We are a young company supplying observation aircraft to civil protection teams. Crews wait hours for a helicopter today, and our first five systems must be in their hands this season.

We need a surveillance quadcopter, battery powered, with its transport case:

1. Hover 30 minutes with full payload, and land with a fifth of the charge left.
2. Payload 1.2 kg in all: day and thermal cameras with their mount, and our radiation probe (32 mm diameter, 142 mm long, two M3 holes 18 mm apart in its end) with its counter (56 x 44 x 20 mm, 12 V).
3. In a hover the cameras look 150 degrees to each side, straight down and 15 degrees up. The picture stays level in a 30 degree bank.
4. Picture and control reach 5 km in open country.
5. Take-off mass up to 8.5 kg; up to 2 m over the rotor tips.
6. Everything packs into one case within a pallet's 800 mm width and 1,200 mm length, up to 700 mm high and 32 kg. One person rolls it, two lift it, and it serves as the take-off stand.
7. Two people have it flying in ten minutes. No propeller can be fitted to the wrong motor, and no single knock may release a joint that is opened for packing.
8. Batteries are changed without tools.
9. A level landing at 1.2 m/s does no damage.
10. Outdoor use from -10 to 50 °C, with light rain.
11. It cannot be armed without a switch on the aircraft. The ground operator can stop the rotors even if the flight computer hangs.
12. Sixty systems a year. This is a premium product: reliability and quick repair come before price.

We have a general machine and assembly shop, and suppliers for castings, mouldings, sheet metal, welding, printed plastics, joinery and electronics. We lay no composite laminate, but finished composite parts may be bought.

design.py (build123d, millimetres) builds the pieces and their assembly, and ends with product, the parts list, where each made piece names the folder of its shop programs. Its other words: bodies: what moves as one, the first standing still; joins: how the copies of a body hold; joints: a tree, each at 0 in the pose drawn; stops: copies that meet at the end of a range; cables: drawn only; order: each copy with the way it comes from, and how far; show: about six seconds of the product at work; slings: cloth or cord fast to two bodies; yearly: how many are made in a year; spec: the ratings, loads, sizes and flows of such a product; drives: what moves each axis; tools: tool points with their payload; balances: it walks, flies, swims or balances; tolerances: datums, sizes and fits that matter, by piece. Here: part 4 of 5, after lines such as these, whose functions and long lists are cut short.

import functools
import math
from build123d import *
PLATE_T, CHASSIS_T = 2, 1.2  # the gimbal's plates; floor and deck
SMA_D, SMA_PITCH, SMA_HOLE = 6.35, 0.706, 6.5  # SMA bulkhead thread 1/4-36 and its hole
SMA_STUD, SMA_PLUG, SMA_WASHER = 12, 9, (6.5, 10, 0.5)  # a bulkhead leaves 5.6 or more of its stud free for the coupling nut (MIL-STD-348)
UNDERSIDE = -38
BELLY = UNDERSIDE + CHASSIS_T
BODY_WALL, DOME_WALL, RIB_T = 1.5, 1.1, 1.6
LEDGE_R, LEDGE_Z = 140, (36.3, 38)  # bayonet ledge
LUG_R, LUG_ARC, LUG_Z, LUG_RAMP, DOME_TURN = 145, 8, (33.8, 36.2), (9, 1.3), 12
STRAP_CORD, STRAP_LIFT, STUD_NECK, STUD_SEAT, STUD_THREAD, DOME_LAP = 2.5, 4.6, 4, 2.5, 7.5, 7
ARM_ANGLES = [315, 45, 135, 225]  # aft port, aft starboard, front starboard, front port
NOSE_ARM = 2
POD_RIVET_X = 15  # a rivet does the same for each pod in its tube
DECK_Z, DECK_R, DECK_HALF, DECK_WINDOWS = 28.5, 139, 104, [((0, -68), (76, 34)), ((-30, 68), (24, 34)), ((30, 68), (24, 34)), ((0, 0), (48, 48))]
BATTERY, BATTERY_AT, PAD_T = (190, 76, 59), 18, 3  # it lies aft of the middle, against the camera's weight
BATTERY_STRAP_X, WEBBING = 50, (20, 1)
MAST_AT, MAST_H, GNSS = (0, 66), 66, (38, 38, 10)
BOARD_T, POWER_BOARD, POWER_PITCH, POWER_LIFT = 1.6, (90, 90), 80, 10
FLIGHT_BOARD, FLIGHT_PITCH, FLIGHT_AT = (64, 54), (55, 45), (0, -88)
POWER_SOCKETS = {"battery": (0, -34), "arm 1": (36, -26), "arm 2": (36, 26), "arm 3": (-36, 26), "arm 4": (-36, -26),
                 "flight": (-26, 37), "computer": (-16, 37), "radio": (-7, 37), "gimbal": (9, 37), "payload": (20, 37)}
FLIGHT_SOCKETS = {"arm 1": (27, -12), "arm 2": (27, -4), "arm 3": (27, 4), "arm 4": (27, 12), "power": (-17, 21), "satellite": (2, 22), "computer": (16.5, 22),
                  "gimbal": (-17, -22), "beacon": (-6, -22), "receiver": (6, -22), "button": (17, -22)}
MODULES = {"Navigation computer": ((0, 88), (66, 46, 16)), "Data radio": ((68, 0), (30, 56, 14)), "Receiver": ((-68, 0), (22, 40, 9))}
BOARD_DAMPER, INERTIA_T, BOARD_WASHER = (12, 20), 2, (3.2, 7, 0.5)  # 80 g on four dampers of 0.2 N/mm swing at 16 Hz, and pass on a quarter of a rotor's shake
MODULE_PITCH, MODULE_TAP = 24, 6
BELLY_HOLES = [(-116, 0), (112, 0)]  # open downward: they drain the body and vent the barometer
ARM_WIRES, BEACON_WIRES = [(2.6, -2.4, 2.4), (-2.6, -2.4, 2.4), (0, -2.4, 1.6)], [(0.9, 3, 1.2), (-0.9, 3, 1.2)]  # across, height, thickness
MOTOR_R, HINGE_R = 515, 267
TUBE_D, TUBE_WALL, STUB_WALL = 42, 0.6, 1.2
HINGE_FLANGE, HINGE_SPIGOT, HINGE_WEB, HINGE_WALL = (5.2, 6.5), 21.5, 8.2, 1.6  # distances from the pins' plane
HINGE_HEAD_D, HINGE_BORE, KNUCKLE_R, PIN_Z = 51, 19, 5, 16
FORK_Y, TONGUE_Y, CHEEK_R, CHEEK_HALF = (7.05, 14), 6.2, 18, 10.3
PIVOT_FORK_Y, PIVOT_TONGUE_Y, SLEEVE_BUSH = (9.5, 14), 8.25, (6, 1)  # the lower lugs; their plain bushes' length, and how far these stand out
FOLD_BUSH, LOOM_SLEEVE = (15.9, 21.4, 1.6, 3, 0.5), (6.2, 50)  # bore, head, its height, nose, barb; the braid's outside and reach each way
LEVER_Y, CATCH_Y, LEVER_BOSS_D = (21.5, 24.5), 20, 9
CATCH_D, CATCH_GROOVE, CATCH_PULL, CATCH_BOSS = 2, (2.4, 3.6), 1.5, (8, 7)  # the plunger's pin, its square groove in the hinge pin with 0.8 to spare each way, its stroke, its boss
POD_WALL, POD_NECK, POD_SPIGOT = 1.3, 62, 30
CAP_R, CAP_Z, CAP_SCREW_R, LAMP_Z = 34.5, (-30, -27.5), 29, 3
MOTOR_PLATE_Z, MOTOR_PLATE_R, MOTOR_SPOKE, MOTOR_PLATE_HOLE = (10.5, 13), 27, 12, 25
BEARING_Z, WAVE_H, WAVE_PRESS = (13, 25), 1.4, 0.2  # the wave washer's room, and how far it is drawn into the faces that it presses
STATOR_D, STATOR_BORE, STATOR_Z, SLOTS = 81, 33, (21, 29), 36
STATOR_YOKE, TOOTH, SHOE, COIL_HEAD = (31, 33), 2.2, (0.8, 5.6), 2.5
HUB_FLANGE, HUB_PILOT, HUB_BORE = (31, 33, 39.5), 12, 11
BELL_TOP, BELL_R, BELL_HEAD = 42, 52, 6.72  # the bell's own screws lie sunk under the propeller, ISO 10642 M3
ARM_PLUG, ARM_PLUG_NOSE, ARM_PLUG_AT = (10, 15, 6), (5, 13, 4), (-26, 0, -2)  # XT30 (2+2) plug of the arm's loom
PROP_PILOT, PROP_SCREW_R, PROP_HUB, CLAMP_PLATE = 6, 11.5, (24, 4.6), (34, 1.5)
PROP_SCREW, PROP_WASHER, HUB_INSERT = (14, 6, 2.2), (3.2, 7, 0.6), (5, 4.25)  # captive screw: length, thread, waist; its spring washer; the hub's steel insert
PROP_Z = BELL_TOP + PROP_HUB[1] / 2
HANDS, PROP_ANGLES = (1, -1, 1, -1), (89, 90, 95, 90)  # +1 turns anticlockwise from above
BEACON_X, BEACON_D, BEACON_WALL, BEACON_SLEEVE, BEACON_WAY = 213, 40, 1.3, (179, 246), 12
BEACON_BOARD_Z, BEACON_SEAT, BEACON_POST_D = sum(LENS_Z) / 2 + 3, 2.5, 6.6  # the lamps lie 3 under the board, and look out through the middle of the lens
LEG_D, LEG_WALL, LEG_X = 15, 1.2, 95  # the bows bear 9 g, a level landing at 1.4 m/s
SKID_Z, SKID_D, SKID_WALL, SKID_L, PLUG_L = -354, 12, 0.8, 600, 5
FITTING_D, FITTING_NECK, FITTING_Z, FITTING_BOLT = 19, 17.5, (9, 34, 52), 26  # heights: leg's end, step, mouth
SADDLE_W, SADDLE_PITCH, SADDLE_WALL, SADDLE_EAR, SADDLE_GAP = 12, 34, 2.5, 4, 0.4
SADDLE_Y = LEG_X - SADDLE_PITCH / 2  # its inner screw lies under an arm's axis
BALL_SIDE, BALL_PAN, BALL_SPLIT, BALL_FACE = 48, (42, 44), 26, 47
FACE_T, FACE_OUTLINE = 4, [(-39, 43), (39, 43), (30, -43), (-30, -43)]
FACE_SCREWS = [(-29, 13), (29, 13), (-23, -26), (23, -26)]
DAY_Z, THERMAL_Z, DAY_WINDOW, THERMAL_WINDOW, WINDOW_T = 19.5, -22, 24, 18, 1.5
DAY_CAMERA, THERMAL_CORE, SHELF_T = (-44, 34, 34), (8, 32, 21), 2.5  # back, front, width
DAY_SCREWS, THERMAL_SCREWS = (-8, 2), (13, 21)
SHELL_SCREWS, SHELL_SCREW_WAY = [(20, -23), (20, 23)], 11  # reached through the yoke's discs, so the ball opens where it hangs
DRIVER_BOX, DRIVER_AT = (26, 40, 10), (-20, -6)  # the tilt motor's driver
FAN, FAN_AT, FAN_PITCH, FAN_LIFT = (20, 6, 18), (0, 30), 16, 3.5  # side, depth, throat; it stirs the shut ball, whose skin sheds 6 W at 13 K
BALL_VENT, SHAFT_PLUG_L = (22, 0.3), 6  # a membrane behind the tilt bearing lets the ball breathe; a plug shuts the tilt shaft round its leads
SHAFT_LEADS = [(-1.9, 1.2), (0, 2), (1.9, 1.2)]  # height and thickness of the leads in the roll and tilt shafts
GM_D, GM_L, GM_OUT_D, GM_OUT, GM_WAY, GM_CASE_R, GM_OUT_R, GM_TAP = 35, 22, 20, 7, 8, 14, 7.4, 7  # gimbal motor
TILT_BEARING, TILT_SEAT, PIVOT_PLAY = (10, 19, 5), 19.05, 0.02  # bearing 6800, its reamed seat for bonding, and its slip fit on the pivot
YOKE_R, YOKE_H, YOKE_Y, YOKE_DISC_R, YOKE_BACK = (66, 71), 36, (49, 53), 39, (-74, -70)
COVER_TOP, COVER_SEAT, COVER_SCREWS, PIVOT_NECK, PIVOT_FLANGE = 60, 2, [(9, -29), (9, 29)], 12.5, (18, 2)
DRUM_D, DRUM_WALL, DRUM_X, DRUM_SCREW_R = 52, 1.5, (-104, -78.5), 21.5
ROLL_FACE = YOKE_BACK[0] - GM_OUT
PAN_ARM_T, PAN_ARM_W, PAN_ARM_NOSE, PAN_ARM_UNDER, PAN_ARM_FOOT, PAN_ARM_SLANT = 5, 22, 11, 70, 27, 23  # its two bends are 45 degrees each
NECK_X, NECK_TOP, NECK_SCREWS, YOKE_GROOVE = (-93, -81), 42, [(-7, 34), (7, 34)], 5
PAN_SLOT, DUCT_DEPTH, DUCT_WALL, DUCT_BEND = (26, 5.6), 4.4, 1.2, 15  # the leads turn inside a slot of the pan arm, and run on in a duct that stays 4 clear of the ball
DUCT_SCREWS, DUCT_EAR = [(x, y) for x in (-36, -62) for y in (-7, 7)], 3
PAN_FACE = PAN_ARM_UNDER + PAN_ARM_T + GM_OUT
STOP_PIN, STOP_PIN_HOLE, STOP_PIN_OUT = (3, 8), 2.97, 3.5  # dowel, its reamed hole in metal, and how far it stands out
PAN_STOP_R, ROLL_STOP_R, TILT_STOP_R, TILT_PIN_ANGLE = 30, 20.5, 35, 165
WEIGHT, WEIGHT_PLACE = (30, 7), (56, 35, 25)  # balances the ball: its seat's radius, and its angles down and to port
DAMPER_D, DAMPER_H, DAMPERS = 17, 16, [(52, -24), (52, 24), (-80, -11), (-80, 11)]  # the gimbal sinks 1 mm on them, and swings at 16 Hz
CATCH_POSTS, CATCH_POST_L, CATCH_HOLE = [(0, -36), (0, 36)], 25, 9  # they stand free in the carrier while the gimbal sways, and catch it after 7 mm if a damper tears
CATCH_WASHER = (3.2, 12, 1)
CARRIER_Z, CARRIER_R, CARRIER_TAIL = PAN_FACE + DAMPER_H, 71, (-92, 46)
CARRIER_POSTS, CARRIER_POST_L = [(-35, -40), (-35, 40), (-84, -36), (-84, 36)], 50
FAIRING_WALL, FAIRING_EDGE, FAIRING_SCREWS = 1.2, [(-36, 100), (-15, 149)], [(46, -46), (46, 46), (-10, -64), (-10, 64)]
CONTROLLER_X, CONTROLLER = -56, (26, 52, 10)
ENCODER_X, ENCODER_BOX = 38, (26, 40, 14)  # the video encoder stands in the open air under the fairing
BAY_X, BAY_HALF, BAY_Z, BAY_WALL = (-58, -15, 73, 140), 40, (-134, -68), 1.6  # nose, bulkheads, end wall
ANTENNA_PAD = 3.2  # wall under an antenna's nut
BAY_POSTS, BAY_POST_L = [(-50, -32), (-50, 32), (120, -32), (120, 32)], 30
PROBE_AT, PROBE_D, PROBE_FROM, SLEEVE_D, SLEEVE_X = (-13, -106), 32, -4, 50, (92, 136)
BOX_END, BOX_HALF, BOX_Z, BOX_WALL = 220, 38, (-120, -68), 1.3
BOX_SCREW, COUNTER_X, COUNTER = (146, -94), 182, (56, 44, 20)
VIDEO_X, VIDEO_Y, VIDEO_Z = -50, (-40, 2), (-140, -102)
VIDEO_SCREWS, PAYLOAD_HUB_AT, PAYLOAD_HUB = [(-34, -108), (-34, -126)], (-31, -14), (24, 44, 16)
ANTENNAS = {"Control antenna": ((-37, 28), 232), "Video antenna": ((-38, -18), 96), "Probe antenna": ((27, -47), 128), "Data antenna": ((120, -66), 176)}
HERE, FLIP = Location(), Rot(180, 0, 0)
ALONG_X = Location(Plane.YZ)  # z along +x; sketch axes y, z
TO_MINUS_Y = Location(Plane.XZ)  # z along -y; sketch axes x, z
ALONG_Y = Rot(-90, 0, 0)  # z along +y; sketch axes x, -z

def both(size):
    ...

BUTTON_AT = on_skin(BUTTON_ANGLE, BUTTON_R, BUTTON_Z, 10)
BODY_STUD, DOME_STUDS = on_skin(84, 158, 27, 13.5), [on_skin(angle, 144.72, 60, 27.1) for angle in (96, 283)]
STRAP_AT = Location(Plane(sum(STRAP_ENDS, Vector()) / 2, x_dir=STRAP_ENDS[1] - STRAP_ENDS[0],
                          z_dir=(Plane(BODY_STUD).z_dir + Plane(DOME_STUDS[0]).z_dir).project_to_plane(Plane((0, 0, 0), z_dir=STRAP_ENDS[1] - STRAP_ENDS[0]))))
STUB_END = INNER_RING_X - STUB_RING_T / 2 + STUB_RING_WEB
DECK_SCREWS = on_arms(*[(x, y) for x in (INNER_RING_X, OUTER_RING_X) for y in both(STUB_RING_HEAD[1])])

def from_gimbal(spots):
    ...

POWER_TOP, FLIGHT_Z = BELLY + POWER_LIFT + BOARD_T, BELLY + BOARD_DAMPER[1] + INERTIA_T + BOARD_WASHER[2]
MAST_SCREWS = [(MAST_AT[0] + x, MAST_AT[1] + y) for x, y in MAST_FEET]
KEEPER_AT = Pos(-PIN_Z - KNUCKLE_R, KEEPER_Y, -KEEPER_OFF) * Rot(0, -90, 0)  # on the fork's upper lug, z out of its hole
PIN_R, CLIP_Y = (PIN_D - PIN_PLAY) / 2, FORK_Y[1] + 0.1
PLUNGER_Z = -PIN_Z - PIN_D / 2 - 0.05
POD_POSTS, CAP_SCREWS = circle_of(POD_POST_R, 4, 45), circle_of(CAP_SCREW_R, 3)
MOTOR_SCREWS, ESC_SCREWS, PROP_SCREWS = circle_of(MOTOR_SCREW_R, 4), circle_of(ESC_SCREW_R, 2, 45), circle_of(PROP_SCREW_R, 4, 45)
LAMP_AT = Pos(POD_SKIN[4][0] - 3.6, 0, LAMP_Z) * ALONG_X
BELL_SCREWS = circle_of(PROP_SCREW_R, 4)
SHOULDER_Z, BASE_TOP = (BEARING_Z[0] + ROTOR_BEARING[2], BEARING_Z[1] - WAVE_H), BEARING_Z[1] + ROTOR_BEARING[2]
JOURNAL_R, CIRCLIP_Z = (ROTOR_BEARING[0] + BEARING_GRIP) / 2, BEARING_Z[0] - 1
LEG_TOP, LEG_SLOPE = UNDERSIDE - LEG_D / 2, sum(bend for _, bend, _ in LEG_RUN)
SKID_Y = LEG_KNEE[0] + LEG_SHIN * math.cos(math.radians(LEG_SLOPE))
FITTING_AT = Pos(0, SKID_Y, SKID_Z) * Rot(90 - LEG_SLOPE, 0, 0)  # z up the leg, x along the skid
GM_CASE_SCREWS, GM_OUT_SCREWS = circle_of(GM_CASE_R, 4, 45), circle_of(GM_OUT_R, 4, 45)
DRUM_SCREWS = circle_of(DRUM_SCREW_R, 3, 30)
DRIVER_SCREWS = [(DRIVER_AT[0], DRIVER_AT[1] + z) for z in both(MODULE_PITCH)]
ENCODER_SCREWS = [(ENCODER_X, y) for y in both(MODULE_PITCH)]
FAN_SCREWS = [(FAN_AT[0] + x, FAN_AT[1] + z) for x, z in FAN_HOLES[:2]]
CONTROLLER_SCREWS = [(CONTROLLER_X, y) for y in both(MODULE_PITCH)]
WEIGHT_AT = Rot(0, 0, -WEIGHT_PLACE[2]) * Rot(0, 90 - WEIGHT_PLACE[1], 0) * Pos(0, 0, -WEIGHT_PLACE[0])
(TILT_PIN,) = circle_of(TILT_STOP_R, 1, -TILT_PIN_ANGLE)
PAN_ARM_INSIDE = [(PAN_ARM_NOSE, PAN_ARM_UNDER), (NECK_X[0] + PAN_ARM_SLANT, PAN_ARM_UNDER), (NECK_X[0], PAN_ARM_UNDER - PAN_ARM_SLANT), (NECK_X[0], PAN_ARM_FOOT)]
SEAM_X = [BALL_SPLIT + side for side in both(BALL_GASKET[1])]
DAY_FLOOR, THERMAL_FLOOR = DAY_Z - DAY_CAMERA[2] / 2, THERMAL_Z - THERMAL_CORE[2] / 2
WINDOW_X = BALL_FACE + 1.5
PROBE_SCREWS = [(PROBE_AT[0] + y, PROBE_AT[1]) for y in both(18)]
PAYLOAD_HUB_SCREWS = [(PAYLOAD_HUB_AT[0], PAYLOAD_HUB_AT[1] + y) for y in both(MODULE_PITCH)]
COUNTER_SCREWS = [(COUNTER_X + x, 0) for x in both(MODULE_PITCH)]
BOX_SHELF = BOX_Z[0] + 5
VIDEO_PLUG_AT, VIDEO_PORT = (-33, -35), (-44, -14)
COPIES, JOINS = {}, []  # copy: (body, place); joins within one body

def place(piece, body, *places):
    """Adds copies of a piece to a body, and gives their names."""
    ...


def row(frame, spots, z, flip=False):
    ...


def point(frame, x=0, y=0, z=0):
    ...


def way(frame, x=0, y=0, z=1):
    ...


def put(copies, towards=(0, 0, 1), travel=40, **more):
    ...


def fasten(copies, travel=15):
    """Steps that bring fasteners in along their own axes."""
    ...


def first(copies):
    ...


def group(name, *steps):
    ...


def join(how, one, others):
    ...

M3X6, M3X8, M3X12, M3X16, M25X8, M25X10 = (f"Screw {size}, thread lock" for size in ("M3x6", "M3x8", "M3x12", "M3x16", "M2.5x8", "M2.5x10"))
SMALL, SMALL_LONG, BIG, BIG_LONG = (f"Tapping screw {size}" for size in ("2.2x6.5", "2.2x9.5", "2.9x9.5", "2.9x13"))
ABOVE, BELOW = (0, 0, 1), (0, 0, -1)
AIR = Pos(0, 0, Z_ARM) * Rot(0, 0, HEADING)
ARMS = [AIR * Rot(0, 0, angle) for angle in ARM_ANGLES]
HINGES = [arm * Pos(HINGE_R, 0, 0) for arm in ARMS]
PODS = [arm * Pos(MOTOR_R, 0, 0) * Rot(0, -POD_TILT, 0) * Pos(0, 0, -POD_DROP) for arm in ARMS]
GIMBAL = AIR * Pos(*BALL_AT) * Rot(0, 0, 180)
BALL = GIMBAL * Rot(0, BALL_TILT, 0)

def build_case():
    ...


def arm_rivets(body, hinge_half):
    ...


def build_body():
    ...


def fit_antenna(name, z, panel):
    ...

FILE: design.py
def build_gear():
    on = "airframe"
    steps, fittings = [], {1: [], -1: []}
    for x in (-LEG_X, LEG_X):
        bow = place("Leg bow", on, AIR * Pos(x, 0, 0))
        own = [first(bow)]
        for side in (1, -1):
            at = AIR * Pos(x, 0, 0) * Rot(0, 0, 90 - 90 * side) * FITTING_AT
            fitting, bolt = place("Skid fitting", on, at), at * Rot(0, 0, 0 if x * side > 0 else 180) * Pos(0, 0, FITTING_BOLT) * ALONG_X
            fittings[side] += fitting
            own += [put(fitting, way(at, z=-1), 60), *fasten(place("Screw M3x25", on, bolt * Pos(0, 0, FITTING_D / 2)), 30),
                    *fasten(place("Lock nut M3", on, bolt * Pos(0, 0, -FITTING_D / 2) * FLIP))]
        spots = [(x, side * SADDLE_Y) for side in (-1, 1)]
        saddles = place("Leg saddle", on, *[at * Rot(90, 0, 0) for at in row(AIR, spots, LEG_TOP)])
        screws = [name for screw, dx in zip((M3X12, M3X16), both(math.copysign(SADDLE_PITCH, x)))
                  for name in place(screw, on, *row(AIR, [(x + dx, y) for _, y in spots], UNDERSIDE - SADDLE_GAP - SADDLE_EAR, True))]
        steps += [group(f"legs {x:+}", *own), put([f"@legs {x:+}"], BELOW), put(saddles, BELOW), *fasten(screws, 20)]
    for side in (1, -1):
        at = AIR * Pos(0, side * SKID_Y, SKID_Z) * ALONG_X
        skid = place("Skid", on, at * Pos(0, 0, -SKID_L / 2))
        plugs = place("Skid plug", on, at * Pos(0, 0, SKID_L / 2), at * Pos(0, 0, -SKID_L / 2) * FLIP)
        join("glue", skid, fittings[side])
        join("press", skid, plugs)
        steps += [put(skid, way(at), SKID_L), *fasten(plugs)]
    return steps


PAN_MOTOR, ROLL_MOTOR, TILT_MOTOR = GIMBAL * Pos(0, 0, PAN_FACE) * FLIP, GIMBAL * Pos(ROLL_FACE, 0, 0) * ALONG_X, BALL * Pos(0, -BALL_PAN[0], 0) * TO_MINUS_Y
GIMBAL_DRIVES = {}


def gimbal_motor(joint, at, fixed, moving):
    GIMBAL_DRIVES[joint] = place(f"{joint.capitalize()} motor case", fixed, at) + place(f"{joint.capitalize()} motor rotor", moving, at)
    return GIMBAL_DRIVES[joint]


def build_ball():
    on, ahead, behind = "ball", way(BALL, 1, 0, 0), way(BALL, -1, 0, 0)
    port, starboard = BALL * ALONG_Y, BALL * TO_MINUS_Y
    rear, face = place("Rear ball shell", on, BALL), place("Face plate", on, BALL)
    seat = port * Pos(0, 0, BALL_SIDE - TILT_BEARING[2])
    bearing = place("Tilt bearing outer ring", on, seat) + place("Tilt bearing inner ring", "yoke", seat)
    windows = [place(name, on, BALL * Pos(WINDOW_X, 0, z) * ALONG_X)[0] for name, z in (("Day window", DAY_Z), ("Thermal window", THERMAL_Z))]
    join("glue", face, windows)
    join("glue", rear, bearing[:1])
    nose, vent = place("Front ball shell", on, BALL), place("Ball vent", on, port * Pos(0, 0, BALL_PAN[0]))
    gasket = place("Ball gasket", on, BALL * Pos(SEAM_X[0], 0, 0) * ALONG_X)
    join("glue", rear, vent + gasket)
    join("glue", nose, face)  # bedded in sealant
    front = [first(nose)]
    for name, z, low, screws in (("Thermal core", THERMAL_Z, THERMAL_FLOOR, THERMAL_SCREWS), ("Day camera", DAY_Z, DAY_FLOOR, DAY_SCREWS)):
        front += [put(place(name, on, BALL * Pos(0, 0, z)), behind, 70), *fasten(place(M25X8, on, *row(BALL, [(x, 0) for x in screws], low - SHELF_T, True)))]
    front += [put(face, ahead), put(windows, ahead), *fasten(place(SMALL_LONG, on, *row(BALL * ALONG_X, FACE_SCREWS, BALL_FACE + FACE_T)))]
    return group("ball", first(rear), put(bearing, way(port)), put(vent, way(starboard), 10),
                 {"put": place("Tilt driver", on, starboard * Pos(*DRIVER_AT, -BALL_PAN[0])), "path": [way(starboard, z=12), way(BALL, 80, 0, 0)]},
                 *fasten(place(M3X6, on, *row(starboard, DRIVER_SCREWS, -BALL_PAN[1], True))),
                 *fasten(place("Balance weight", on, BALL * WEIGHT_AT), 120), *fasten(place(BIG_LONG, on, BALL * WEIGHT_AT * Pos(0, 0, WEIGHT[1]))),
                 {"put": gimbal_motor("tilt", TILT_MOTOR, on, "yoke"), "path": [way(port, z=12), way(BALL, 70, 0, 0)]},
                 *fasten(place(M25X8, on, *row(starboard, GM_CASE_SCREWS, BALL_PAN[1]))),
                 {"put": place("Ball fan", on, starboard * Pos(*FAN_AT, BALL_PAN[0] - FAN_LIFT)), "path": [way(port, z=12), way(BALL, 70, 0, 0)]},
                 *fasten(place(SMALL_LONG, on, *row(starboard, FAN_SCREWS, BALL_PAN[1]))), put(gasket, ahead),
                 group("cameras", *front), put(["@cameras"], ahead, 90),
                 *fasten(place(SMALL_LONG, on, *row(port, SHELL_SCREWS, BALL_PAN[1]), *row(starboard, SHELL_SCREWS, BALL_PAN[1]))))


def build_gimbal():
    on, ahead, behind = "airframe", way(GIMBAL, 1, 0, 0), way(GIMBAL, -1, 0, 0)
    deck, fore = CARRIER_Z + PLATE_T, GIMBAL * ALONG_X
    plate, arm = place("Damped plate", on, GIMBAL * Pos(0, 0, PAN_FACE - PLATE_T)), place("Pan arm", "pan arm", GIMBAL * Rot(90, 0, 0))
    plate_pin = place("Stop pin", on, GIMBAL * Pos(PAN_STOP_R, 0, PAN_FACE - PLATE_T - STOP_PIN_OUT))
    arm_pin = place("Stop pin", "pan arm", GIMBAL * Pos(-PAN_STOP_R, 0, PAN_ARM_UNDER + PAN_ARM_T + STOP_PIN_OUT) * FLIP)
    yoke_pin = place("Stop pin", "yoke", GIMBAL * ALONG_Y * Pos(*TILT_PIN, YOKE_Y[1] - STOP_PIN[1]))
    carrier = [first(place("Carrier", on, GIMBAL * Pos(0, 0, CARRIER_Z))),
               put(place("Carrier post", on, *row(GIMBAL, CARRIER_POSTS, deck))), put(place("Gimbal controller", on, GIMBAL * Pos(CONTROLLER_X, 0, deck))),
               put(place("Video encoder", on, GIMBAL * Pos(ENCODER_X, 0, deck))),
               *fasten(place(M3X6, on, *row(GIMBAL, CARRIER_POSTS + CONTROLLER_SCREWS + ENCODER_SCREWS, CARRIER_Z, True))),
               put(place("Gel damper", on, *row(GIMBAL, DAMPERS, PAN_FACE)), BELOW), *fasten(place(M3X6, on, *row(GIMBAL, DAMPERS, deck))),
               group("pan drive", first(plate), *fasten(plate_pin), put(gimbal_motor("pan", PAN_MOTOR, on, "pan arm")),
                     *fasten(place(M25X8, on, *row(PAN_MOTOR, GM_CASE_SCREWS, PLATE_T))),
                     put(place("Catch post", on, *row(GIMBAL, CATCH_POSTS, PAN_FACE))), *fasten(place(M3X6, on, *row(GIMBAL, CATCH_POSTS, PAN_FACE - PLATE_T, True)))),
               put(["@pan drive"], BELOW), *fasten(place(M3X6, on, *row(GIMBAL, DAMPERS, PAN_FACE - PLATE_T, True))),
               *fasten(place("Catch washer", on, *row(GIMBAL, CATCH_POSTS, PAN_FACE + CATCH_POST_L))),
               *fasten(place(M3X6, on, *row(GIMBAL, CATCH_POSTS, PAN_FACE + CATCH_POST_L + CATCH_WASHER[2]))),
               put(place("Fairing", on, GIMBAL), ABOVE, 70), *fasten(place(BIG, on, *row(GIMBAL, FAIRING_SCREWS, CARRIER_Z, True))),
               put(arm, BELOW), *fasten(arm_pin), *fasten(place(M25X10, "pan arm", *row(GIMBAL, GM_OUT_SCREWS, PAN_ARM_UNDER, True))),
               put(place("Cable duct", "pan arm", GIMBAL), BELOW), *fasten(place(M25X8, "pan arm", *row(GIMBAL, DUCT_SCREWS, PAN_ARM_UNDER - DUCT_EAR, True)))]
    roll = group("roll drive", first(place("Roll drum", "pan arm", GIMBAL)), put(gimbal_motor("roll", ROLL_MOTOR, "pan arm", "yoke"), behind),
                 *fasten(place(M25X8, "pan arm", *row(fore, GM_CASE_SCREWS, DRUM_X[1]))),
                 put(place("Drum cover", "pan arm", back := fore * Pos(0, 0, DRUM_X[0]) * Rot(0, 180, 0)), behind), *fasten(place(SMALL, "pan arm", *row(back, DRUM_SCREWS, 2))),
                 put(place("Yoke", "yoke", GIMBAL), ahead), *fasten(place(M25X10, "yoke", *row(fore, GM_OUT_SCREWS, YOKE_BACK[1]))))
    port, starboard = GIMBAL * ALONG_Y, GIMBAL * TO_MINUS_Y
    steps = [*carrier, roll, put(["@roll drive"], BELOW), *fasten(place(BIG_LONG, "pan arm", *row(fore, NECK_SCREWS, NECK_X[0] - PAN_ARM_T, True))),
             build_ball(), put(["@ball"], ahead, 130), *fasten(place(M25X10, "yoke", *row(starboard, GM_OUT_SCREWS, YOKE_Y[1]))), *fasten(place("Tilt pivot", "yoke", port)), *fasten(yoke_pin)]
    COPIES[GIMBAL_DRIVES["tilt"][1]] = ("yoke", GIMBAL * Pos(0, -BALL_PAN[0], 0) * TO_MINUS_Y)  # the tilt motor's rotor stays with the yoke
    plug = place("Shaft plug", "yoke", starboard * Pos(0, 0, YOKE_Y[0] - SHAFT_PLUG_L))
    steps += fasten(plug)
    for cover, side in (("Pivot cover", port), ("Cable cover", starboard)):
        steps += [*fasten(place(cover, "yoke", side * Pos(0, 0, YOKE_Y[1]))), *fasten(place(SMALL, "yoke", *row(side, COVER_SCREWS, YOKE_Y[1] + COVER_SEAT)))]
    steps += fasten(place(M25X8, "yoke", port * Pos(0, 0, COVER_TOP - 1.5)))
    join("glue", GIMBAL_DRIVES["tilt"][1:], plug)  # with silicone sealant
    join("press", arm, arm_pin)
    join("press", plate, plate_pin)
    join("glue", ["Yoke-1"], yoke_pin)
    return [group("gimbal", *steps), put(["@gimbal"], BELOW, 100), *fasten(place(M3X6, on, *row(AIR, from_gimbal(CARRIER_POSTS), BELLY)))]


def build_bay():
    on, aft, (low, top) = "airframe", AIR * ALONG_X, BAY_Z
    video, plug = place("Video transmitter", on, AIR), place("Video power plug", on, AIR * Pos(*VIDEO_PLUG_AT, VIDEO_Z[0]))
    join("press", video, plug)  # its contacts grip it
    probe = aft * Pos(*PROBE_AT)
    steps = [first(place("Bay frame", on, AIR)), put(place("Bay post", on, *row(AIR, BAY_POSTS, top))), *fasten(place(M3X6, on, *row(AIR, BAY_POSTS, top - BAY_WALL, True))),
             put(place("Payload hub", on, AIR * Pos(*PAYLOAD_HUB_AT, top - BAY_WALL) * FLIP), BELOW), *fasten(place(M3X6, on, *row(AIR, PAYLOAD_HUB_SCREWS, top))),
             put(video, way(aft, z=-1)), *fasten(place(M3X6, on, *row(aft, VIDEO_SCREWS, BAY_X[1] + BAY_WALL))), put(plug, BELOW),
             *fit_antenna("Video antenna", VIDEO_Z[0], 0), *fit_antenna("Control antenna", top - BAY_WALL, ANTENNA_PAD),
             put(place("Radiation probe", on, probe) + place("Probe sleeve", on, probe), way(AIR, 0, -1, 0), 70), *fasten(place(M3X6, on, *row(aft, PROBE_SCREWS, BAY_X[3]))),
             *fit_antenna("Probe antenna", low, ANTENNA_PAD),
             put(place("Probe counter", on, AIR * Pos(COUNTER_X, 0, BOX_SHELF))), *fasten(place(M3X6, on, *row(AIR, COUNTER_SCREWS, BOX_SHELF - BAY_WALL, True))),
             put(place("Bay box", on, AIR), way(aft), 90),
             *fasten(place(SMALL, on, *row(AIR * TO_MINUS_Y, [BOX_SCREW], BOX_HALF), *row(AIR * TO_MINUS_Y, [BOX_SCREW], -BOX_HALF, True)))]
    return [group("bay", *steps), put(["@bay"], BELOW, 60), *fasten(place(M3X6, on, *row(AIR, BAY_POSTS, BELLY)))]


def build_top():
    on, deck_top = "airframe", DECK_Z + CHASSIS_T
    deck, pad, battery = place("Deck", on, AIR * Pos(0, 0, DECK_Z)), place("Battery pad", on, AIR * Pos(0, 0, deck_top)), place("Battery", on, AIR * Pos(BATTERY_AT, 0, deck_top + PAD_T))
    straps = place("Battery strap", on, *row(AIR, [(x, 0) for x in both(2 * BATTERY_STRAP_X)], deck_top + PAD_T))
    seal, dome, studs = place("Dome seal", on, AIR * Pos(0, 0, LEDGE_Z[1])), place("Dome", on, AIR), place("Strap stud", on, *[AIR * at for at in DOME_STUDS])
    ring, loop = place("Dome ring", on, AIR), place("Dome strap", on, AIR * STRAP_AT)
    nuts = place("Lock nut M3", on, *[AIR * at * Pos(0, 0, -DOME_WALL - 0.1) * FLIP for at in DOME_STUDS])
    join("glue", pad, deck)
    join("glue", seal, ["Body shell-1"])
    join("glue", dome, ring)
    join("tie", battery, straps)  # hook and loop, drawn tight round battery and deck
    mast = AIR * Pos(*MAST_AT, deck_top)
    aerial = group("mast", first(place("Antenna mast", on, mast)), put(place("Satellite antenna", on, mast * Pos(0, 0, MAST_H))),
                   *fasten(place(M3X6, on, *row(mast, [(x, 0) for x in both(MODULE_PITCH)], MAST_H - 2, True)), 70))
    return [group("deck", first(deck), put(pad), aerial, put(["@mast"]), *fasten(place(BIG, on, *row(AIR, MAST_SCREWS, DECK_Z, True)))),
            put(["@deck"]), *fasten(place(M3X6, on, *row(AIR, DECK_SCREWS, deck_top))), put(battery), {"put": straps, "in_place": "tied"}, put(seal),
            group("dome", first(dome), *fasten(studs), *fasten(nuts), put(ring, BELOW)),
            put(["@dome"], ABOVE, 100, turn={"at": point(AIR), "axis": [0, 0, 1], "angle": DOME_TURN}),
            {"put": loop, "in_place": "opened"}]


ROTOR_DRIVES, FOLD_PARTS = [], []


def build_arm(k):
    arm, rotor, lock = (f"{name} {k + 1}" for name in ("arm", "rotor", "lock"))
    hinge, pod_at = HINGES[k], PODS[k]
    up, down, out, side = way(pod_at), way(pod_at, z=-1), way(hinge, 1, 0, 0), way(hinge, 0, 1, 0)
    tongue_at, spun = hinge * Rot(0, -90, 0), pod_at * Rot(0, 0, PROP_ANGLES[k])
    tube, tongue = place("Arm tube", arm, tongue_at * Pos(0, 0, -HINGE_FLANGE[1]) * Rot(0, 180, 0)), place("Hinge tongue", arm, tongue_at)
    pivots, bushes, washers = (place(name, arm, *[hinge * Pos(0, 0, z) * face * Pos(0, 0, y) for face in (ALONG_Y, TO_MINUS_Y)])
                               for name, z, y in (("Pivot bush", -PIN_Z, PIVOT_TONGUE_Y), ("Hinge bush", PIN_Z, TONGUE_Y), ("Friction washer", -PIN_Z, PIVOT_TONGUE_Y)))
    guard = place("Fold bush", arm, tongue_at * Pos(0, 0, -HINGE_FLANGE[0]))
    pod, lamp = place("Pod", arm, pod_at), place("Port lamp" if ARM_ANGLES[k] > 180 else "Starboard lamp", arm, pod_at * LAMP_AT * Pos(0, 0, -1))
    base, stator = place("Motor base", arm, pod_at), place("Stator", arm, pod_at) + place("Windings", arm, pod_at)
    hand = "CCW" if HANDS[k] > 0 else "CW"
    hub, bell, ring = (place(name, rotor, spun) for name in (f"Rotor hub {hand}", "Rotor bell", "Magnet ring"))
    inserts = place("Thread insert M3", rotor, *row(spun, PROP_SCREWS, HUB_FLANGE[2] - 0.25))
    lower, upper = (place("Rotor bearing outer ring", arm, at) + place("Rotor bearing inner ring", rotor, at) for at in (pod_at * Pos(0, 0, z) for z in BEARING_Z))
    join("glue", tube, tongue + pod)
    join("press", tongue, pivots + bushes)  # they are sold oversize for an H7 hole, and drawn as fitted
    join("snap", tongue, guard)
    join("glue", pod, lamp)
    join("glue", base, stator[:1])
    join("press", hub, [lower[1], upper[1]])  # the outer rings slide in their seats, preloaded by the wave washer
    join("glue", bell, ring)
    esc, plug = place("Speed controller", arm, pod_at), place("Arm plug", arm, pod_at * Pos(*ARM_PLUG_AT))
    join("press", esc, plug)  # its sprung contacts grip it, and are drawn as fitted
    ROTOR_DRIVES.append(stator[:1] + ring)
    spindle = group(f"spindle {k + 1}", first(base), put(lower, down), put(place("Bearing spacer", rotor, pod_at * Pos(0, 0, SHOULDER_Z[0])), up),
                    put(place("Wave washer", arm, pod_at * Pos(0, 0, SHOULDER_Z[1] - WAVE_PRESS)), up), put(upper, up),
                    put(hub, up), *fasten(inserts), put(place("Circlip", rotor, spun * Pos(0, 0, CIRCLIP_Z)), down))
    motor = group(f"motor {k + 1}", first(place("Motor plate", arm, pod_at * Pos(0, 0, MOTOR_PLATE_Z[0]))), spindle, put([f"@spindle {k + 1}"], up),
                  *fasten(place(M3X6, arm, *row(pod_at, MOTOR_SCREWS, MOTOR_PLATE_Z[0], True))),
                  put(esc, down), *fasten(place(M3X6, arm, *row(pod_at, ESC_SCREWS, MOTOR_PLATE_Z[1]))), put(stator, up), put(plug, way(pod_at, -1, 0, 0), 15))
    aside = group(arm, first(tube), put(tongue, way(hinge, -1, 0, 0)), *arm_rivets(arm, tongue_at), *fasten(pivots + bushes, 8), *fasten(washers, 4),
                  put(guard, way(hinge, -1, 0, 0), 20), put(pod, out, 50),
                  *fasten(place("Arm rivet", arm, ARMS[k] * Pos(MOTOR_R - POD_NECK - POD_RIVET_X, 0, -TUBE_D / 2) * FLIP)), put(lamp, way(pod_at, -1, 0, 0), 15),
                  motor, put([f"@motor {k + 1}"], up, 50), *fasten(place(BIG, arm, *row(pod_at, POD_POSTS, MOTOR_PLATE_Z[1]))),
                  group(f"bell {k + 1}", first(bell), put(ring, down)), put([f"@bell {k + 1}"], up),
                  *fasten(place("Bell screw M3x8, thread lock", rotor, *row(spun, BELL_SCREWS, BELL_TOP - 0.1))),
                  put(place("Pod cap", arm, pod_at), down), *fasten(place(SMALL, arm, *row(pod_at, CAP_SCREWS, CAP_Z[0] + 1, True))))
    pin_at = hinge * Pos(0, 0, -PIN_Z) * ALONG_Y
    pin, clip = place("Hinge pin", "airframe", pin_at), place("E-clip", "airframe", pin_at * Pos(0, 0, CLIP_Y + 0.05) * Rot(0, 0, -90))
    lever, lock_pin = place("Lock lever", lock, hinge), place("Lock pin", lock, hinge * Pos(0, LEVER_Y[1], PIN_Z) * TO_MINUS_Y)
    plunger = [place(name, body, hinge * Pos(0, CATCH_Y, PLUNGER_Z))[0] for name, body in (("Plunger body", lock), ("Plunger pin", f"catch {k + 1}"))]
    keeper = place("Spring pin", "airframe", hinge * Rot(0, 90, 0) * KEEPER_AT)
    join("glue", lever, lock_pin)
    join("press", [f"Hinge fork-{k + 1}"], keeper)  # it is sold oversize, and drawn as fitted
    FOLD_PARTS.append({"pin": pin[0], "catch": plunger[1], "lock": lock_pin[0], "keeper": keeper[0], "bush": bushes[-1], "tube": tube[0], "stop": f"Fold stop-{k + 1}"})
    seat = BELL_TOP + PROP_HUB[1]
    propeller = place(f"Propeller {hand}", rotor, spun * Pos(0, 0, PROP_Z))
    plate = place("Clamp plate", rotor, spun * (Pos(0, 0, seat) if HANDS[k] > 0 else Pos(0, 0, seat + CLAMP_PLATE[1]) * FLIP))
    join("glue", propeller, plate)
    return [aside, put([f"@{arm}"], out), put(pin, way(hinge, 0, -1, 0), 50), put(clip, BELOW, 12),
            group(lock, first(lever), put(lock_pin, side, 50)), put([f"@{lock}"], side, 50), *fasten(keeper), put(plunger, BELOW, 12),
            put(propeller, up), put(plate, up), put(place("Propeller washer", rotor, *row(spun, PROP_SCREWS, seat + CLAMP_PLATE[1])), up),
            *fasten(place("Propeller screw M3x14, captive", rotor, *row(spun, PROP_SCREWS, seat + CLAMP_PLATE[1] + PROP_WASHER[2])))]


ORDER = [*build_case(), group("aircraft", *build_body(), *build_gear(), *build_bay(), *build_gimbal(), *build_top(), *(step for k in range(4) for step in build_arm(k))), put(["@aircraft"])]


# ======================================================================== Cables

RED, DARK, GREY, ORANGE, BLUE = "red rubber", "black rubber", "grey rubber", "orange rubber", "blue rubber"
FLIGHT_TOP, MODULE_PORT = FLIGHT_Z + BOARD_T + 3.6, BELLY + 4.5
ARM_MOUTH, CABLES = STUB_END - 20, []


def cable(d, finish, *runs):
    """A cable through the corners of its runs, each (body, frame, corner, ...); every corner is rounded."""
    spots = [(body, (frame * Pos(*corner)).position) for body, frame, *rest in runs for corner in rest]
    legs = [b - a for (_, a), (_, b) in zip(spots, spots[1:])]
    through = [(*spots[0], legs[0])]
    for k, ((body, at), before, after) in enumerate(zip(spots[1:], legs, legs[1:])):
        room = min(before.length / (1 + (k > 0)), after.length / (1 + (k < len(legs) - 2)))
        back = min(0.95 * room, 8 * d * math.tan(math.radians(before.get_angle(after)) / 2))
        through += [(body, at - before.normalized() * back, before), (body, at + after.normalized() * back, after)] if back > 0.5 else [(body, at, after)]
    through.append((*spots[-1], legs[-1]))
    CABLES.append({"d": d, "finish": finish, "through": [[body, [round(v, 2) for v in at], [round(v, 4) for v in heading.normalized()]] for body, at, heading in through]})


def inside(*spots):
    return ("airframe", AIR, *spots)


def from_power(name, high, dx=0, dy=0):
    (x, y), socket = POWER_SOCKETS[name], {"b": 16, "a": 10}.get(name[0], 6)
    return (x + dx, y + dy, POWER_TOP + socket), (x + dx, y + dy, high)


def from_flight(name, high, dx=0):
    x, y = (a + b for a, b in zip(FLIGHT_AT, FLIGHT_SOCKETS[name]))
    return (x + dx, y, FLIGHT_TOP), (x + dx, y, high)


def into_module(name, end, out, across=0):
    """The last two corners of a lead into the socket at one end of a module on the floor."""
    (x, y), (wide, deep, _) = MODULES[name]
    reach = [end * (max(wide, deep) / 2 + gap) for gap in (out, -2)]
    return [(x + s, y + across, MODULE_PORT) if wide > deep else (x + across, y + s, MODULE_PORT) for s in reach]


def through_belly(hole, dx, dy, high, low):
    x, y = BELLY_HOLES[hole]
    return (x + dx, y + dy, high), (x + dx, y + dy, low)


def along_arm(k, y, bundled):
    """Through the grommet and the fold, where it has its place in the braid, and with a loop of slack behind that to the plug in the speed controller."""
    arm, z, reach = f"arm {k + 1}", ARM_WIRES[0][1], LOOM_SLEEVE[1] + 8
    return [("airframe", ARMS[k], (ARM_MOUTH, y, z), (HINGE_R - 90, y, z), (HINGE_R - reach, *bundled), (HINGE_R - HINGE_WEB, *bundled)),
            (arm, ARMS[k], (HINGE_R + HINGE_WEB, *bundled), (HINGE_R + reach, *bundled), *[(HINGE_R + reach + 16 + 20 * n, y, 16 * (-1) ** n) for n in range(4)], (HINGE_R + 155, y, -3)),
            (arm, PODS[k], (-POD_NECK, y, ARM_PLUG_AT[2]), (ARM_PLUG_AT[0] - ARM_PLUG[0], y, ARM_PLUG_AT[2]))]

def wire_aircraft():
    for finish, side in ((RED, 1), (DARK, -1)):
        x, z = -22 + 3.6 * side, DECK_Z + CHASSIS_T + PAD_T + 25
        cable(3.5, finish, inside((x, -BATTERY[1] / 2 - 10, z), (x, -70, z), (x, -70, 14), *from_power("battery", 14, 3.6 * side)[::-1]))
    for k, detour in enumerate(([(20, -40, 2)], [(30, 0, 8)], [(10, -10, 16)], [(-14, -30, 4)])):
        arm, inward = f"arm {k + 1}", math.copysign(1, POWER_SOCKETS[f"arm {k + 1}"][0])
        for finish, side in ((RED, 1), (DARK, -1)):
            cable(2.4, finish, inside(*from_power(arm, -3, dy=2.5 * side)), *along_arm(k, ARM_WIRES[0][0] * side * inward, (1.25 * side * inward, -0.6)))
        cable(1.6, GREY, inside(*from_flight(arm, 2), *detour), *along_arm(k, ARM_WIRES[2][0], (0, 1.1)))
        cable(LOOM_SLEEVE[0], "black fabric", *[(body, HINGES[k], *[(side * x, 0, 0) for x in (HINGE_WEB, LOOM_SLEEVE[1])[::side]]) for body, side in (("airframe", -1), (arm, 1))])
        for finish, y in ((RED, -3), (ORANGE, 0), (BLUE, 3)):
            cable(2.4, finish, (arm, PODS[k], (18.4 + y, y, -2), (STATOR_YOKE[1] + 1, y, -2), (STATOR_YOKE[1] + 1, y, STATOR_Z[0] - COIL_HEAD)))
        for finish, y in ((RED, 1.25), (DARK, -1.25)):
            cable(0.8, finish, (arm, PODS[k], (24.4, 6, y - 1), (35, 7, y - 1), (40, y, LAMP_Z), (45, y, LAMP_Z)))
    for finish, (side, z, d) in zip((RED, DARK), BEACON_WIRES):
        cable(d, finish, inside(*from_flight("beacon", 20, side), (-30 + side, -10, 20)),
              ("airframe", ARMS[NOSE_ARM], (ARM_MOUTH, -side, z), (BEACON_X, -side, z), (BEACON_X, -side, BEACON_BOARD_Z + BOARD_T + 5.7)))
        cable(1.2, finish, inside(*from_flight("receiver", 7, side), (-52 + side, -46, 10), *into_module("Receiver", -1, 16, side)))
    cable(2, RED, inside(*from_power("flight", 10), *from_flight("power", 10)[::-1]))
    cable(2, RED, inside(*from_power("computer", 8), (-47, 88, 8), *into_module("Navigation computer", -1, 14)))
    cable(2, RED, inside(*from_power("radio", 6), (66, 42, 6), *into_module("Data radio", 1, 14, -2)))
    cable(1.6, GREY, inside(*from_flight("computer", 12), (47, 88, 12), *into_module("Navigation computer", 1, 14)))
    cable(1.6, GREY, inside(*into_module("Navigation computer", 1, 12, -3)[::-1], (46, 56, MODULE_PORT), *into_module("Data radio", 1, 16, 3)))
    top = DECK_Z + CHASSIS_T + MAST_H + 4.5
    cable(1.6, GREY, inside(*from_flight("satellite", 22), (40, MAST_AT[1], 22), (40, MAST_AT[1], top), (GNSS[0] / 2 - 2, MAST_AT[1], top)))
    for finish, side in ((RED, 1), (DARK, -1)):
        cable(1, finish, ("airframe", AIR * BUTTON_AT, (2.5 * side, 0, -23), (2.5 * side, 0, -44)), inside(*from_flight("button", 0, 0.6 * side)[::-1]))
    x, y = ANTENNAS["Data antenna"][0]
    cable(1.8, DARK, inside(*into_module("Data radio", -1, 14)[::-1], (100, -46, -12), (x, y, -12), (x, y, UNDERSIDE + SMA_STUD)))
    x, y = ANTENNAS["Control antenna"][0]
    cable(1.8, DARK, inside(*into_module("Receiver", 1, 14)[::-1], (-96, 24, -16), *through_belly(0, -1.5, -1.5, -16, -63), (-72, 12, -63), (-54, 20, -44), (x, y, -44), (x, y, BAY_Z[1] - BAY_WALL + SMA_STUD)))


def wire_bay():
    (x, y), z = PAYLOAD_HUB_AT, BAY_Z[1] - BAY_WALL - 4.5
    port, starboard = y - PAYLOAD_HUB[1] / 2 + 2, y + PAYLOAD_HUB[1] / 2 - 2
    fore, aft, shelf = COUNTER_X - COUNTER[0] / 2 + 2, COUNTER_X + COUNTER[0] / 2 - 2, BOX_SHELF + 4.5
    cable(2, ORANGE, inside(*from_power("payload", 18), *through_belly(0, 1.5, -1.5, 0, -60), (-76, 0, -60), (-60, 17, z), (x, 17, z), (x, starboard, z)))
    for finish, side in ((ORANGE, 1), ("brown rubber", -1)):
        plug = (VIDEO_PLUG_AT[1] + 2 * side, VIDEO_Z[0] - 3.5)
        cable(1.8, finish, inside((x + side, port, z), (x + side, -50, z), (-58, -46 + side, -110), (-60, *plug), (VIDEO_PLUG_AT[0] - 16, *plug)))
    cable(1.2, BLUE, inside((x + 4, port, z), (x + 4, -45, z), (x + 4, -45, -92), (x + 4, -30, -92), (x + 4, -30, VIDEO_Z[1])))
    cable(1.6, RED, inside((x + 3, starboard, z), (x + 3, 16, z), (-21, 22, -84), (146, 22, -84), (146, 4, shelf), (fore, 4, shelf)))
    cable(1.6, GREY, inside(*into_module("Navigation computer", 1, 16, 3)[::-1], (46, 66, -14), *through_belly(1, 0, 0, -8, -54), (102, 14, -81), (128, 25, -82), (148, 25, -82), (148, 1, shelf), (fore, 1, shelf)))
    cable(1.6, DARK, inside((PROBE_FROM, *PROBE_AT), (-11, *PROBE_AT), (-11, -4, -84), (30, 19, -86), (150, 19, -86), (216, 0, -88), (216, 0, shelf), (aft, 0, shelf)))
    x, y = ANTENNAS["Probe antenna"][0]
    cable(1.8, DARK, inside((fore, -3, shelf), (144, -3, shelf), (146, 21, -81), (56, 21, -80), (x, y, -80), (x, y, BAY_Z[0] + 32)))


def wire_gimbal():
    port, z = CONTROLLER[1] / 2 - 2, CARRIER_Z + PLATE_T + 4.5
    for d, finish, source, dx in ((2, RED, from_power("gimbal", 14), 1.5), (1.6, GREY, (*from_flight("gimbal", 12), (-40, -50, 12)), -1.5)):
        x = CONTROLLER_X + 2 - dx
        cable(d, finish, inside(*source, *through_belly(0, dx, 1.5, 4, -58)), ("airframe", GIMBAL, (x, -40, 124), (x, -40, z), (x, -port, z)))
    cable(1.6, BLUE, ("airframe", GIMBAL, (CONTROLLER_X - 3, -port, z), (CONTROLLER_X - 3, -35, z), (-82, -18, 113)),
          inside((PAYLOAD_HUB_AT[0] - 3, 14, BAY_Z[1] - BAY_WALL - 4.5), (PAYLOAD_HUB_AT[0] - 3, 6, BAY_Z[1] - BAY_WALL - 4.5)))
    out = lambda dx, reach: ((CONTROLLER_X + dx, port, z), (CONTROLLER_X + dx, reach, z))
    encoder = lambda dx, side, reach: ((ENCODER_X + dx, side * (ENCODER_BOX[1] / 2 - 2), z), (ENCODER_X + dx, side * reach, z))
    for finish, dx in ((DARK, 0), (BLUE, 1.8)):
        cable(1.8, finish, ("airframe", GIMBAL, *out(2.7 + dx, 36 - dx), (-30, 20 - dx, 116), (-8, 10 - dx, 116), (-8, 10 - dx, PAN_FACE + GM_L)))
    cable(1.6, RED, ("airframe", GIMBAL, *out(-4.6, 38), (-44, 48, 112), (10, 48, 112), *encoder(-2, 1, 34)[::-1]))
    cable(2.4, GREY, ("airframe", GIMBAL, *encoder(2, 1, 36), (10, 50, 117), (-30, 50, 117), (-70, 26, 118)),
          inside((-64, VIDEO_PORT[1], -76), (-58, VIDEO_PORT[1], -92), (*VIDEO_PORT, -92), (*VIDEO_PORT, VIDEO_Z[1] - 2)))
    neck, under, shaft_top = sum(NECK_X) / 2, PAN_ARM_UNDER - DUCT_DEPTH / 2, 126

    def down(source, u, y):
        """Through the pan shaft, the arm's slot and the duct into the drum; u and y are the lead's place in the bundle."""
        knee = PAN_ARM_INSIDE[1][0] + (DUCT_DEPTH / 2 + u) * math.tan(math.radians(45 / 2))
        return [("airframe", GIMBAL, *source, (u, y, shaft_top), (u, y, PAN_FACE + GM_L)),
                ("pan arm", GIMBAL, (u, y, PAN_FACE + 3), (u, y, under + 5.5 - u / 2), (3 - PAN_SLOT[0], y, under - u), (knee, y, under - u),
                 (neck + u, y, under - u - knee + neck + u), (neck + u / 2 + 0.5, y, 20))]

    def to_ball(source, u, y, apart, *rest):
        """On through the roll shaft, round the yoke and through the tilt shaft."""
        groove = [(67.2 * math.cos(a), 67.2 * math.sin(a), apart) for a in map(math.radians, (190, 200, 210, 220, 228))]
        return [*down(source, u, y), ("pan arm", GIMBAL, (-109.5, y + u, 20), (-109.5, y / 2, apart), (ROLL_FACE - GM_L / 2, 0, apart)),
                ("yoke", GIMBAL, (ROLL_FACE, 0, apart), (-67, 0, apart), *groove, (-36, -50, apart), (-22, -56, apart), (0, -57, apart), (0, SHAFT_PLUG_L - YOKE_Y[0], apart)),
                ("ball", BALL, (0, GM_L / 2 - BALL_PAN[0], apart), *rest)]

    from_controller = lambda dx: (*out(dx, 36), (-28, 24 + dx, shaft_top))
    for finish, u, y in ((DARK, 1, 1), (BLUE, -1, 1.3)):
        cable(1.8, finish, *down(from_controller(u - 0.1), u, y), ("pan arm", GIMBAL, (-109.5, 6 + u, 20), (-109.5, 6 + u, GM_D / 4), (ROLL_FACE - GM_L, 6 + u, GM_D / 4)))
    x, y = DRIVER_AT[0], BALL_PAN[0] - 4.5
    low, high = (DRIVER_AT[1] + s for s in both(DRIVER_BOX[1] - 4))
    cable(2, RED, *to_ball(from_controller(-2.9), 1, -1, SHAFT_LEADS[1][0], (0, -15, -1), (-10, -14, -14), (-22, 10, -38), (x, y, -38), (x, y, low)))
    for u, across, rest in ((SHAFT_LEADS[2][0], -0.3, [(-3, -15.5, 0), (-14, -16, -5), (-50, -12, -4), (-53, -3, DAY_Z), (DAY_CAMERA[0] + 2, -3, DAY_Z)]),
                            (SHAFT_LEADS[0][0], -1.6, [(0, -16, -3), (-6, -14, -17), (-6, -3, THERMAL_Z), (THERMAL_CORE[0] + 2, -3, THERMAL_Z)])):
        cable(1.2, "brown rubber", *to_ball((*encoder(u, -1, 32), (20, -24, shaft_top)), -1, across, u, *rest))
    to_tilt = lambda dx: (1.8, dx, [(dx - 23, 0, -30), (dx - 23, dx - 27, -12), (-GM_D / 2 + 1, dx - 27, -5)])
    for d, dx, rest in ((1.2, 3, [(-17, 10, -34), (-4, 3, THERMAL_Z), (THERMAL_CORE[0] + 2, 3, THERMAL_Z)]), to_tilt(-2.4), to_tilt(-4.4)):
        cable(d, DARK, ("ball", BALL, (x + dx, y, low), (x + dx, y, -34), *rest))
    cable(1.2, DARK, ("ball", BALL, (x - 2, y, high), (x - 2, y, 24), (-48, 22, DAY_Z), (-52, 3, DAY_Z), (DAY_CAMERA[0] + 2, 3, DAY_Z)))
    cable(1.2, RED, ("ball", BALL, (x + 2, y, high), (x + 2, y, 30), (x + 2, 18, 43), (x + 2, -18, 43), (x, FAN_LIFT - y - 1, FAN_AT[1]), (FAN_AT[0] - FAN[0] / 2, FAN_LIFT - y - 1, FAN_AT[1])))


wire_aircraft()
wire_bay()
wire_gimbal()


# ======================================================================== Product

ALU, HARD_ALU, SHEET_ALU, PROFILE_ALU, LAMINATE = "aluminium 6061-T6", "aluminium 7075-T6", "aluminium 5052-H32", "aluminium 6063-T6", "phenolic laminate"
BLACK, CREAM, BROWN, STEEL, ZINC = "#222224 plastic", "#e6d6a8 paint", "#33241f paint", "mild steel", "zinc steel"
ROTOR_MOTOR = "frameless brushless outrunner motor 8108, 150 KV, 36 slots, 40 magnets, 22.2 V 350 W"
GIMBAL_MOTOR = "brushless gimbal motor 35 x 22, hollow shaft of 8, two bearings, 14-bit magnetic encoder, 12 V, 0.1 N m"
PUSH_BUTTON, PLUNGER = "sealed stainless push button with M12 bush, latching, gold contacts for 0.1 to 100 mA, IP65", "miniature indexing plunger M4 with pull knob, pin 2, stroke 1.5, spring 3 to 6 N"
PROPELLER = "balanced two-blade carbon propeller 700 x 180 with a solid hub, bore 6, four holes for M3 on 23"
PROBE, CASE_RIVET = "scintillation radiation probe 32 x 142 with shock sleeve", "open-end blind rivet ISO 15977, 4 x 12, with its steel mandrel"
CASE_HANDLE, CASE_LATCH = "recessed sprung flight case handle 154 x 102", "recessed butterfly latch 105 x 104"
CASE_HINGE, CASE_WHEEL = "flight case hinge 76 x 38", "recessed corner castor, wheel 60"
ARM_RIVET = "open-end blind rivet ISO 15977, 2.4 x 6, with its steel mandrel"
CLOSED_GROMMET = "slit blind rubber grommet 16 x 12 for a panel of 1.5, pierced for its wires"
AIRCRAFT_GRAMS, CASE_GRAMS = 6000, 18000


def made(material, finish, **more):
    return {"material": material, "finish": finish, **more}


def printed(finish=BLACK):
    return made("PA12", finish)


def bought(what, material, finish, grams, **more):
    return {"bought": what, "material": material, "finish": finish, "grams": grams, **more}


def thread(d, pitch, start, end, male=False):
    return {"male": male, "d": d, "pitch": pitch, "from": list(start), "to": list(end)}


def tapped(d, spots, z, depth, on=HERE):
    return [thread(d, {2.5: 0.45, 3: 0.5, SMA_D: SMA_PITCH}[d], point(on, x, y, z), point(on, x, y, z + depth)) for x, y in spots]


def module(what, size, grams, finish=BLACK):
    return bought(what, "circuit board in its case", finish, grams, threads=tapped(3, [(s, 0) if size[0] >= size[1] else (0, s) for s in both(MODULE_PITCH)], 0, MODULE_TAP))


def spacer(length, finish="aluminium"):
    return bought(f"aluminium round spacer M3 x {length}, threaded, outside 6", "aluminium", finish, round(0.06 * length, 1), threads=tapped(3, [(0, 0)], 0, length))


def damper(what, high, grams):
    return bought(f"{what}, two tapped holes M3", "silicone", "black rubber", grams, threads=tapped(3, [(0, 0)], 0, MODULE_TAP) + tapped(3, [(0, 0)], high, -MODULE_TAP))


def antenna(what, grams, stud=SMA_STUD):
    return bought(f"{what}, SMA bulkhead", "copper wire in a TPU sheath", BLACK, grams, threads=[thread(SMA_D, SMA_PITCH, (0, 0, 0), (0, 0, stud), True)])


def screw(size):
    return {"bought": f"ISO7380 {size}", "finish": "stainless steel"}


MOTOR_CASE = bought(GIMBAL_MOTOR, "aluminium and copper", "aluminium", 32, threads=tapped(2.5, GM_CASE_SCREWS, 0, -GM_TAP))
MOTOR_ROTOR = bought(GIMBAL_MOTOR, "aluminium and steel", "aluminium", 16, threads=tapped(2.5, GM_OUT_SCREWS, GM_OUT, -GM_TAP))
VIDEO_THREADS = tapped(3, VIDEO_SCREWS, BAY_X[1], -MODULE_TAP, ALONG_X) + tapped(SMA_D, [ANTENNAS["Video antenna"][0]], VIDEO_Z[0], 10)
PIECES = {
    "Body shell": printed("white paint"),
    "Dome": made("ASA", "white paint"),
    "Dome ring": printed("white plastic"),
    "Dome stop": printed(),
    "Dome seal": bought("self-adhesive soft EPDM sponge strip 3 x 3 with a slip film, 25 kPa at a quarter's squeeze, 933 long", "foam", "black foam", 1.2, flexible=True),
    "Strap stud": made(ALU, "aluminium", threads=[thread(3, 0.5, (0, 0, -STUD_THREAD), (0, 0, -1.1), True)]),
    "Dome strap": bought("O-ring 28 x 2.5, EPDM, as a strap", "rubber EPDM", "black rubber", 0.55),
    "Floor": made(SHEET_ALU, "black anodised"),
    "Ring foot": made(SHEET_ALU, "aluminium"),
    "Inner stub ring": made(ALU, "aluminium"),
    "Outer stub ring": made(ALU, "aluminium"),
    "Cable grommet": bought("rubber grommet for a 12 mm hole, 12 x 8, 1.2 mm panel", "rubber", "black rubber", 0.95, flexible=True),
    "Arm grommet": bought(CLOSED_GROMMET, "rubber", "black rubber", 1.1, flexible=True),
    "Nose arm grommet": bought(CLOSED_GROMMET, "rubber", "black rubber", 1.1, flexible=True),
    "Deck": made(SHEET_ALU, "black anodised"),
    "Battery pad": made("foam", "dark grey foam"),
    "Battery": bought("high-energy lithium polymer battery 6S, 22.2 V 20 Ah, 444 Wh, 5 C, with protection, thermistor and anti-spark socket", "lithium polymer", "#27364f plastic", 1800),
    "Battery strap": bought("hook and loop strap 20 x 400", "fabric", "black fabric", 5),
    "Antenna mast": printed(),
    "Satellite antenna": module("GNSS patch antenna with receiver and compass, 5 V 0.1 A", GNSS, 22, "#d9d4c4 plastic"),
    "Power board": made("FR4", "green"),
    "Flight board": made("FR4", "green"),
    "Board spacer": spacer(POWER_LIFT),
    "Board damper": damper("hollow silicone damper 12 x 20, 0.2 N/mm", BOARD_DAMPER[1], 2),
    "Inertia plate": made("stainless steel 304", "stainless steel"),
    "Navigation computer": module("navigation computer with flight recorder, 5 V 0.6 A", MODULES["Navigation computer"][1], 42, "aluminium"),
    "Data radio": module("data radio 868 MHz, 5 V 0.8 A", MODULES["Data radio"][1], 24, "aluminium"),
    "Receiver": module("remote control receiver 433 MHz with a switched output for the ground stop, 5 V 0.1 A", MODULES["Receiver"][1], 9),
    "Safety button": bought(PUSH_BUTTON, "stainless steel 304", "blackened steel", 5, threads=[thread(12, 0.75, (0, 0, 0), (0, 0, -12), True)]),
    "Safety button cap": bought(PUSH_BUTTON, "stainless steel 304", "stainless steel", 0.8),
    "Safety button nut": bought("thin panel nut M12x0.75, hexagon 14, 2 thick, brass", "brass", "nickel", 1, threads=[thread(12, 0.75, (0, 0, 0), (0, 0, 2))]),
    "Stub tube": made(ALU, "white paint"),
    "Nose stub tube": made(ALU, "white paint"),
    "Arm tube": made(ALU, "white paint"),
    "Hinge fork": made(HARD_ALU, "aluminium"),
    "Hinge tongue": made(HARD_ALU, "aluminium"),
    "Hinge bush": bought("flanged plain bush 4 x 5.5 x 4, flange 9.5, plastic", "filled pa6 with solid lubricant", "dark grey plastic", 0.12),
    "Pivot bush": bought("plain sleeve bush 4 x 5.5 x 6, plastic", "filled pa6 with solid lubricant", "dark grey plastic", 0.1),
    "Friction washer": bought("polyurethane washer 5.5 x 10 x 1.5, 90 Shore A", "polyurethane rubber", "black rubber", 0.1),
    "Fold bush": bought("slit nylon snap bush for a hole of 19, bore 15.9, panel 3", "PA6", BLACK, 0.9, flexible=True),
    "Fold stop": printed(),
    "Stop rivet": bought(CASE_RIVET, "aluminium AlMg3.5", "aluminium", 0.9, set=True),
    "Hinge pin": made("stainless steel 420", "stainless steel"),
    "E-clip": {"bought": "DIN6799 3.2"},
    "Lock pin": made("stainless steel 420", "stainless steel"),
    "Lock lever": printed(),
    "Plunger body": bought(PLUNGER, "stainless steel 303", "blackened steel", 0.75, threads=[thread(4, -0.7, (0, 0, -CATCH_BOSS[1]), (0, 0, 0), True)]),
    "Plunger pin": bought(PLUNGER, "stainless steel 303", "blackened steel", 1.1),
    "Spring pin": bought("slotted spring pin ISO 8752, 1.5 x 10, stainless", "stainless spring steel 301", "stainless steel", 0.09),
    "Arm rivet": bought(ARM_RIVET, "aluminium AlMg3.5", "aluminium", 0.15, set=True),
    "Ring pin": bought("slotted spring pin ISO 8752, 2.5 x 10, stainless", "stainless spring steel 301", "stainless steel", 0.24),
    "Pod": printed("white paint"),
    "Pod cap": printed(),
    "Port lamp": {"bought": "LED 3", "finish": "red plastic"},
    "Starboard lamp": {"bought": "LED 3", "finish": "green plastic"},
    "Motor plate": made(SHEET_ALU, "aluminium"),
    "Motor base": made(HARD_ALU, "black anodised"),
    "Rotor hub CCW": made(HARD_ALU, "aluminium"),
    "Rotor hub CW": made(HARD_ALU, "aluminium"),
    "Thread insert M3": bought("key-locked thread insert M3, self-locking, outside M5, 4.25 long, stainless", "stainless steel 303", "stainless steel", 0.4,
                               threads=[thread(d, pitch, (0, 0, 0), (0, 0, -HUB_INSERT[1]), male) for d, pitch, male in ((3, 0.5, False), (HUB_INSERT[0], 0.8, True))]),
    "Bearing spacer": made(HARD_ALU, "aluminium"),
    "Rotor bell": made(ALU, "black anodised"),
    "Stator": bought(ROTOR_MOTOR, "silicon steel on an aluminium spider", "#56704f paint", 68),
    "Windings": bought(ROTOR_MOTOR, "copper", "copper", 38),
    "Magnet ring": bought(ROTOR_MOTOR, "steel with neodymium magnets", "nickel", 52),
    "Rotor bearing outer ring": {"bought": "BEARING 6902"},
    "Rotor bearing inner ring": {"bought": "BEARING 6902"},
    "Wave washer": bought("wave spring washer for bearing 6001, 27.6 x 23 x 0.3, 3 high when free, 40 N as fitted", "spring steel", "bright steel", 0.43, flexible=True),
    "Circlip": bought("shaft circlip DIN 471 15 x 1, groove 14.3 x 1.1", "spring steel", "blackened spring steel", 0.72, flexible=True),
    "Speed controller": bought("sensorless brushless speed controller 6S 30 A, current limit set to 14.5 A, with XT30 (2+2) socket and lamp output", "aluminium", "black anodised", 22, threads=tapped(3, ESC_SCREWS, MOTOR_PLATE_Z[0], -6)),
    "Arm plug": bought("keyed plug XT30 (2+2), two power and two signal contacts, 30 A peak", "PA6", BLACK, 2),
    "Propeller CCW": bought(f"{PROPELLER}, anticlockwise", "carbon-epoxy, with a foam core in the blades", BLACK, 62),
    "Propeller CW": bought(f"{PROPELLER}, clockwise", "carbon-epoxy, with a foam core in the blades", BLACK, 62),
    "Clamp plate": made(SHEET_ALU, "black anodised"),
    "Beacon housing": printed("white paint"),
    "Beacon board": made("FR4", "green"),
    "Beacon lens": made("acrylic", "#f2552c plastic"),
    "Beacon cap": printed("white paint"),
    "Leg bow": made(ALU, "black anodised"),
    "Leg saddle": made(ALU, "black anodised"),
    "Skid fitting": made(ALU, "aluminium"),
    "Skid": made(HARD_ALU, "black anodised"),
    "Skid plug": bought("tube plug for round tube 12 x 0.8", "TPE", "black rubber", 1),
    "Carrier": made(LAMINATE, BLACK),
    "Carrier post": spacer(CARRIER_POST_L, "black anodised"),
    "Gimbal controller": module("gimbal controller with motor drivers for pan and roll, and a CAN port for the tilt driver, 12 V 2 A", CONTROLLER, 14),
    "Fairing": printed("white paint"),
    "Gel damper": damper("silicone gel damper 17 x 16, 1.6 N/mm", DAMPER_H, 4),
    "Damped plate": made(SHEET_ALU, "black anodised"),
    "Catch post": spacer(CATCH_POST_L),
    "Catch washer": bought("wide washer 3.2 x 12 x 1, stainless", "stainless steel 304", "stainless steel", 0.8),
    "Pan motor case": MOTOR_CASE,
    "Pan motor rotor": MOTOR_ROTOR,
    "Roll motor case": MOTOR_CASE,
    "Roll motor rotor": MOTOR_ROTOR,
    "Tilt motor case": MOTOR_CASE,
    "Tilt motor rotor": MOTOR_ROTOR,
    "Pan arm": made(SHEET_ALU, "aluminium"),
    "Cable duct": printed(),
    "Cable bush": bought("nylon cable bush, bore 7.6, 5 long, for a hole of 9", "PA6", BLACK, 0.1),
    "Stop pin": {"bought": "ISO2338 3x8", "finish": "stainless steel"},
    "Balance weight": made("brass C360", "brass"),
    "Roll drum": printed(),
    "Drum cover": printed(),
    "Yoke": printed(),
    "Pivot cover": printed(),
    "Cable cover": printed(),
    "Tilt pivot": made(HARD_ALU, "aluminium"),
    "Tilt bearing outer ring": {"bought": "BEARING 6800"},
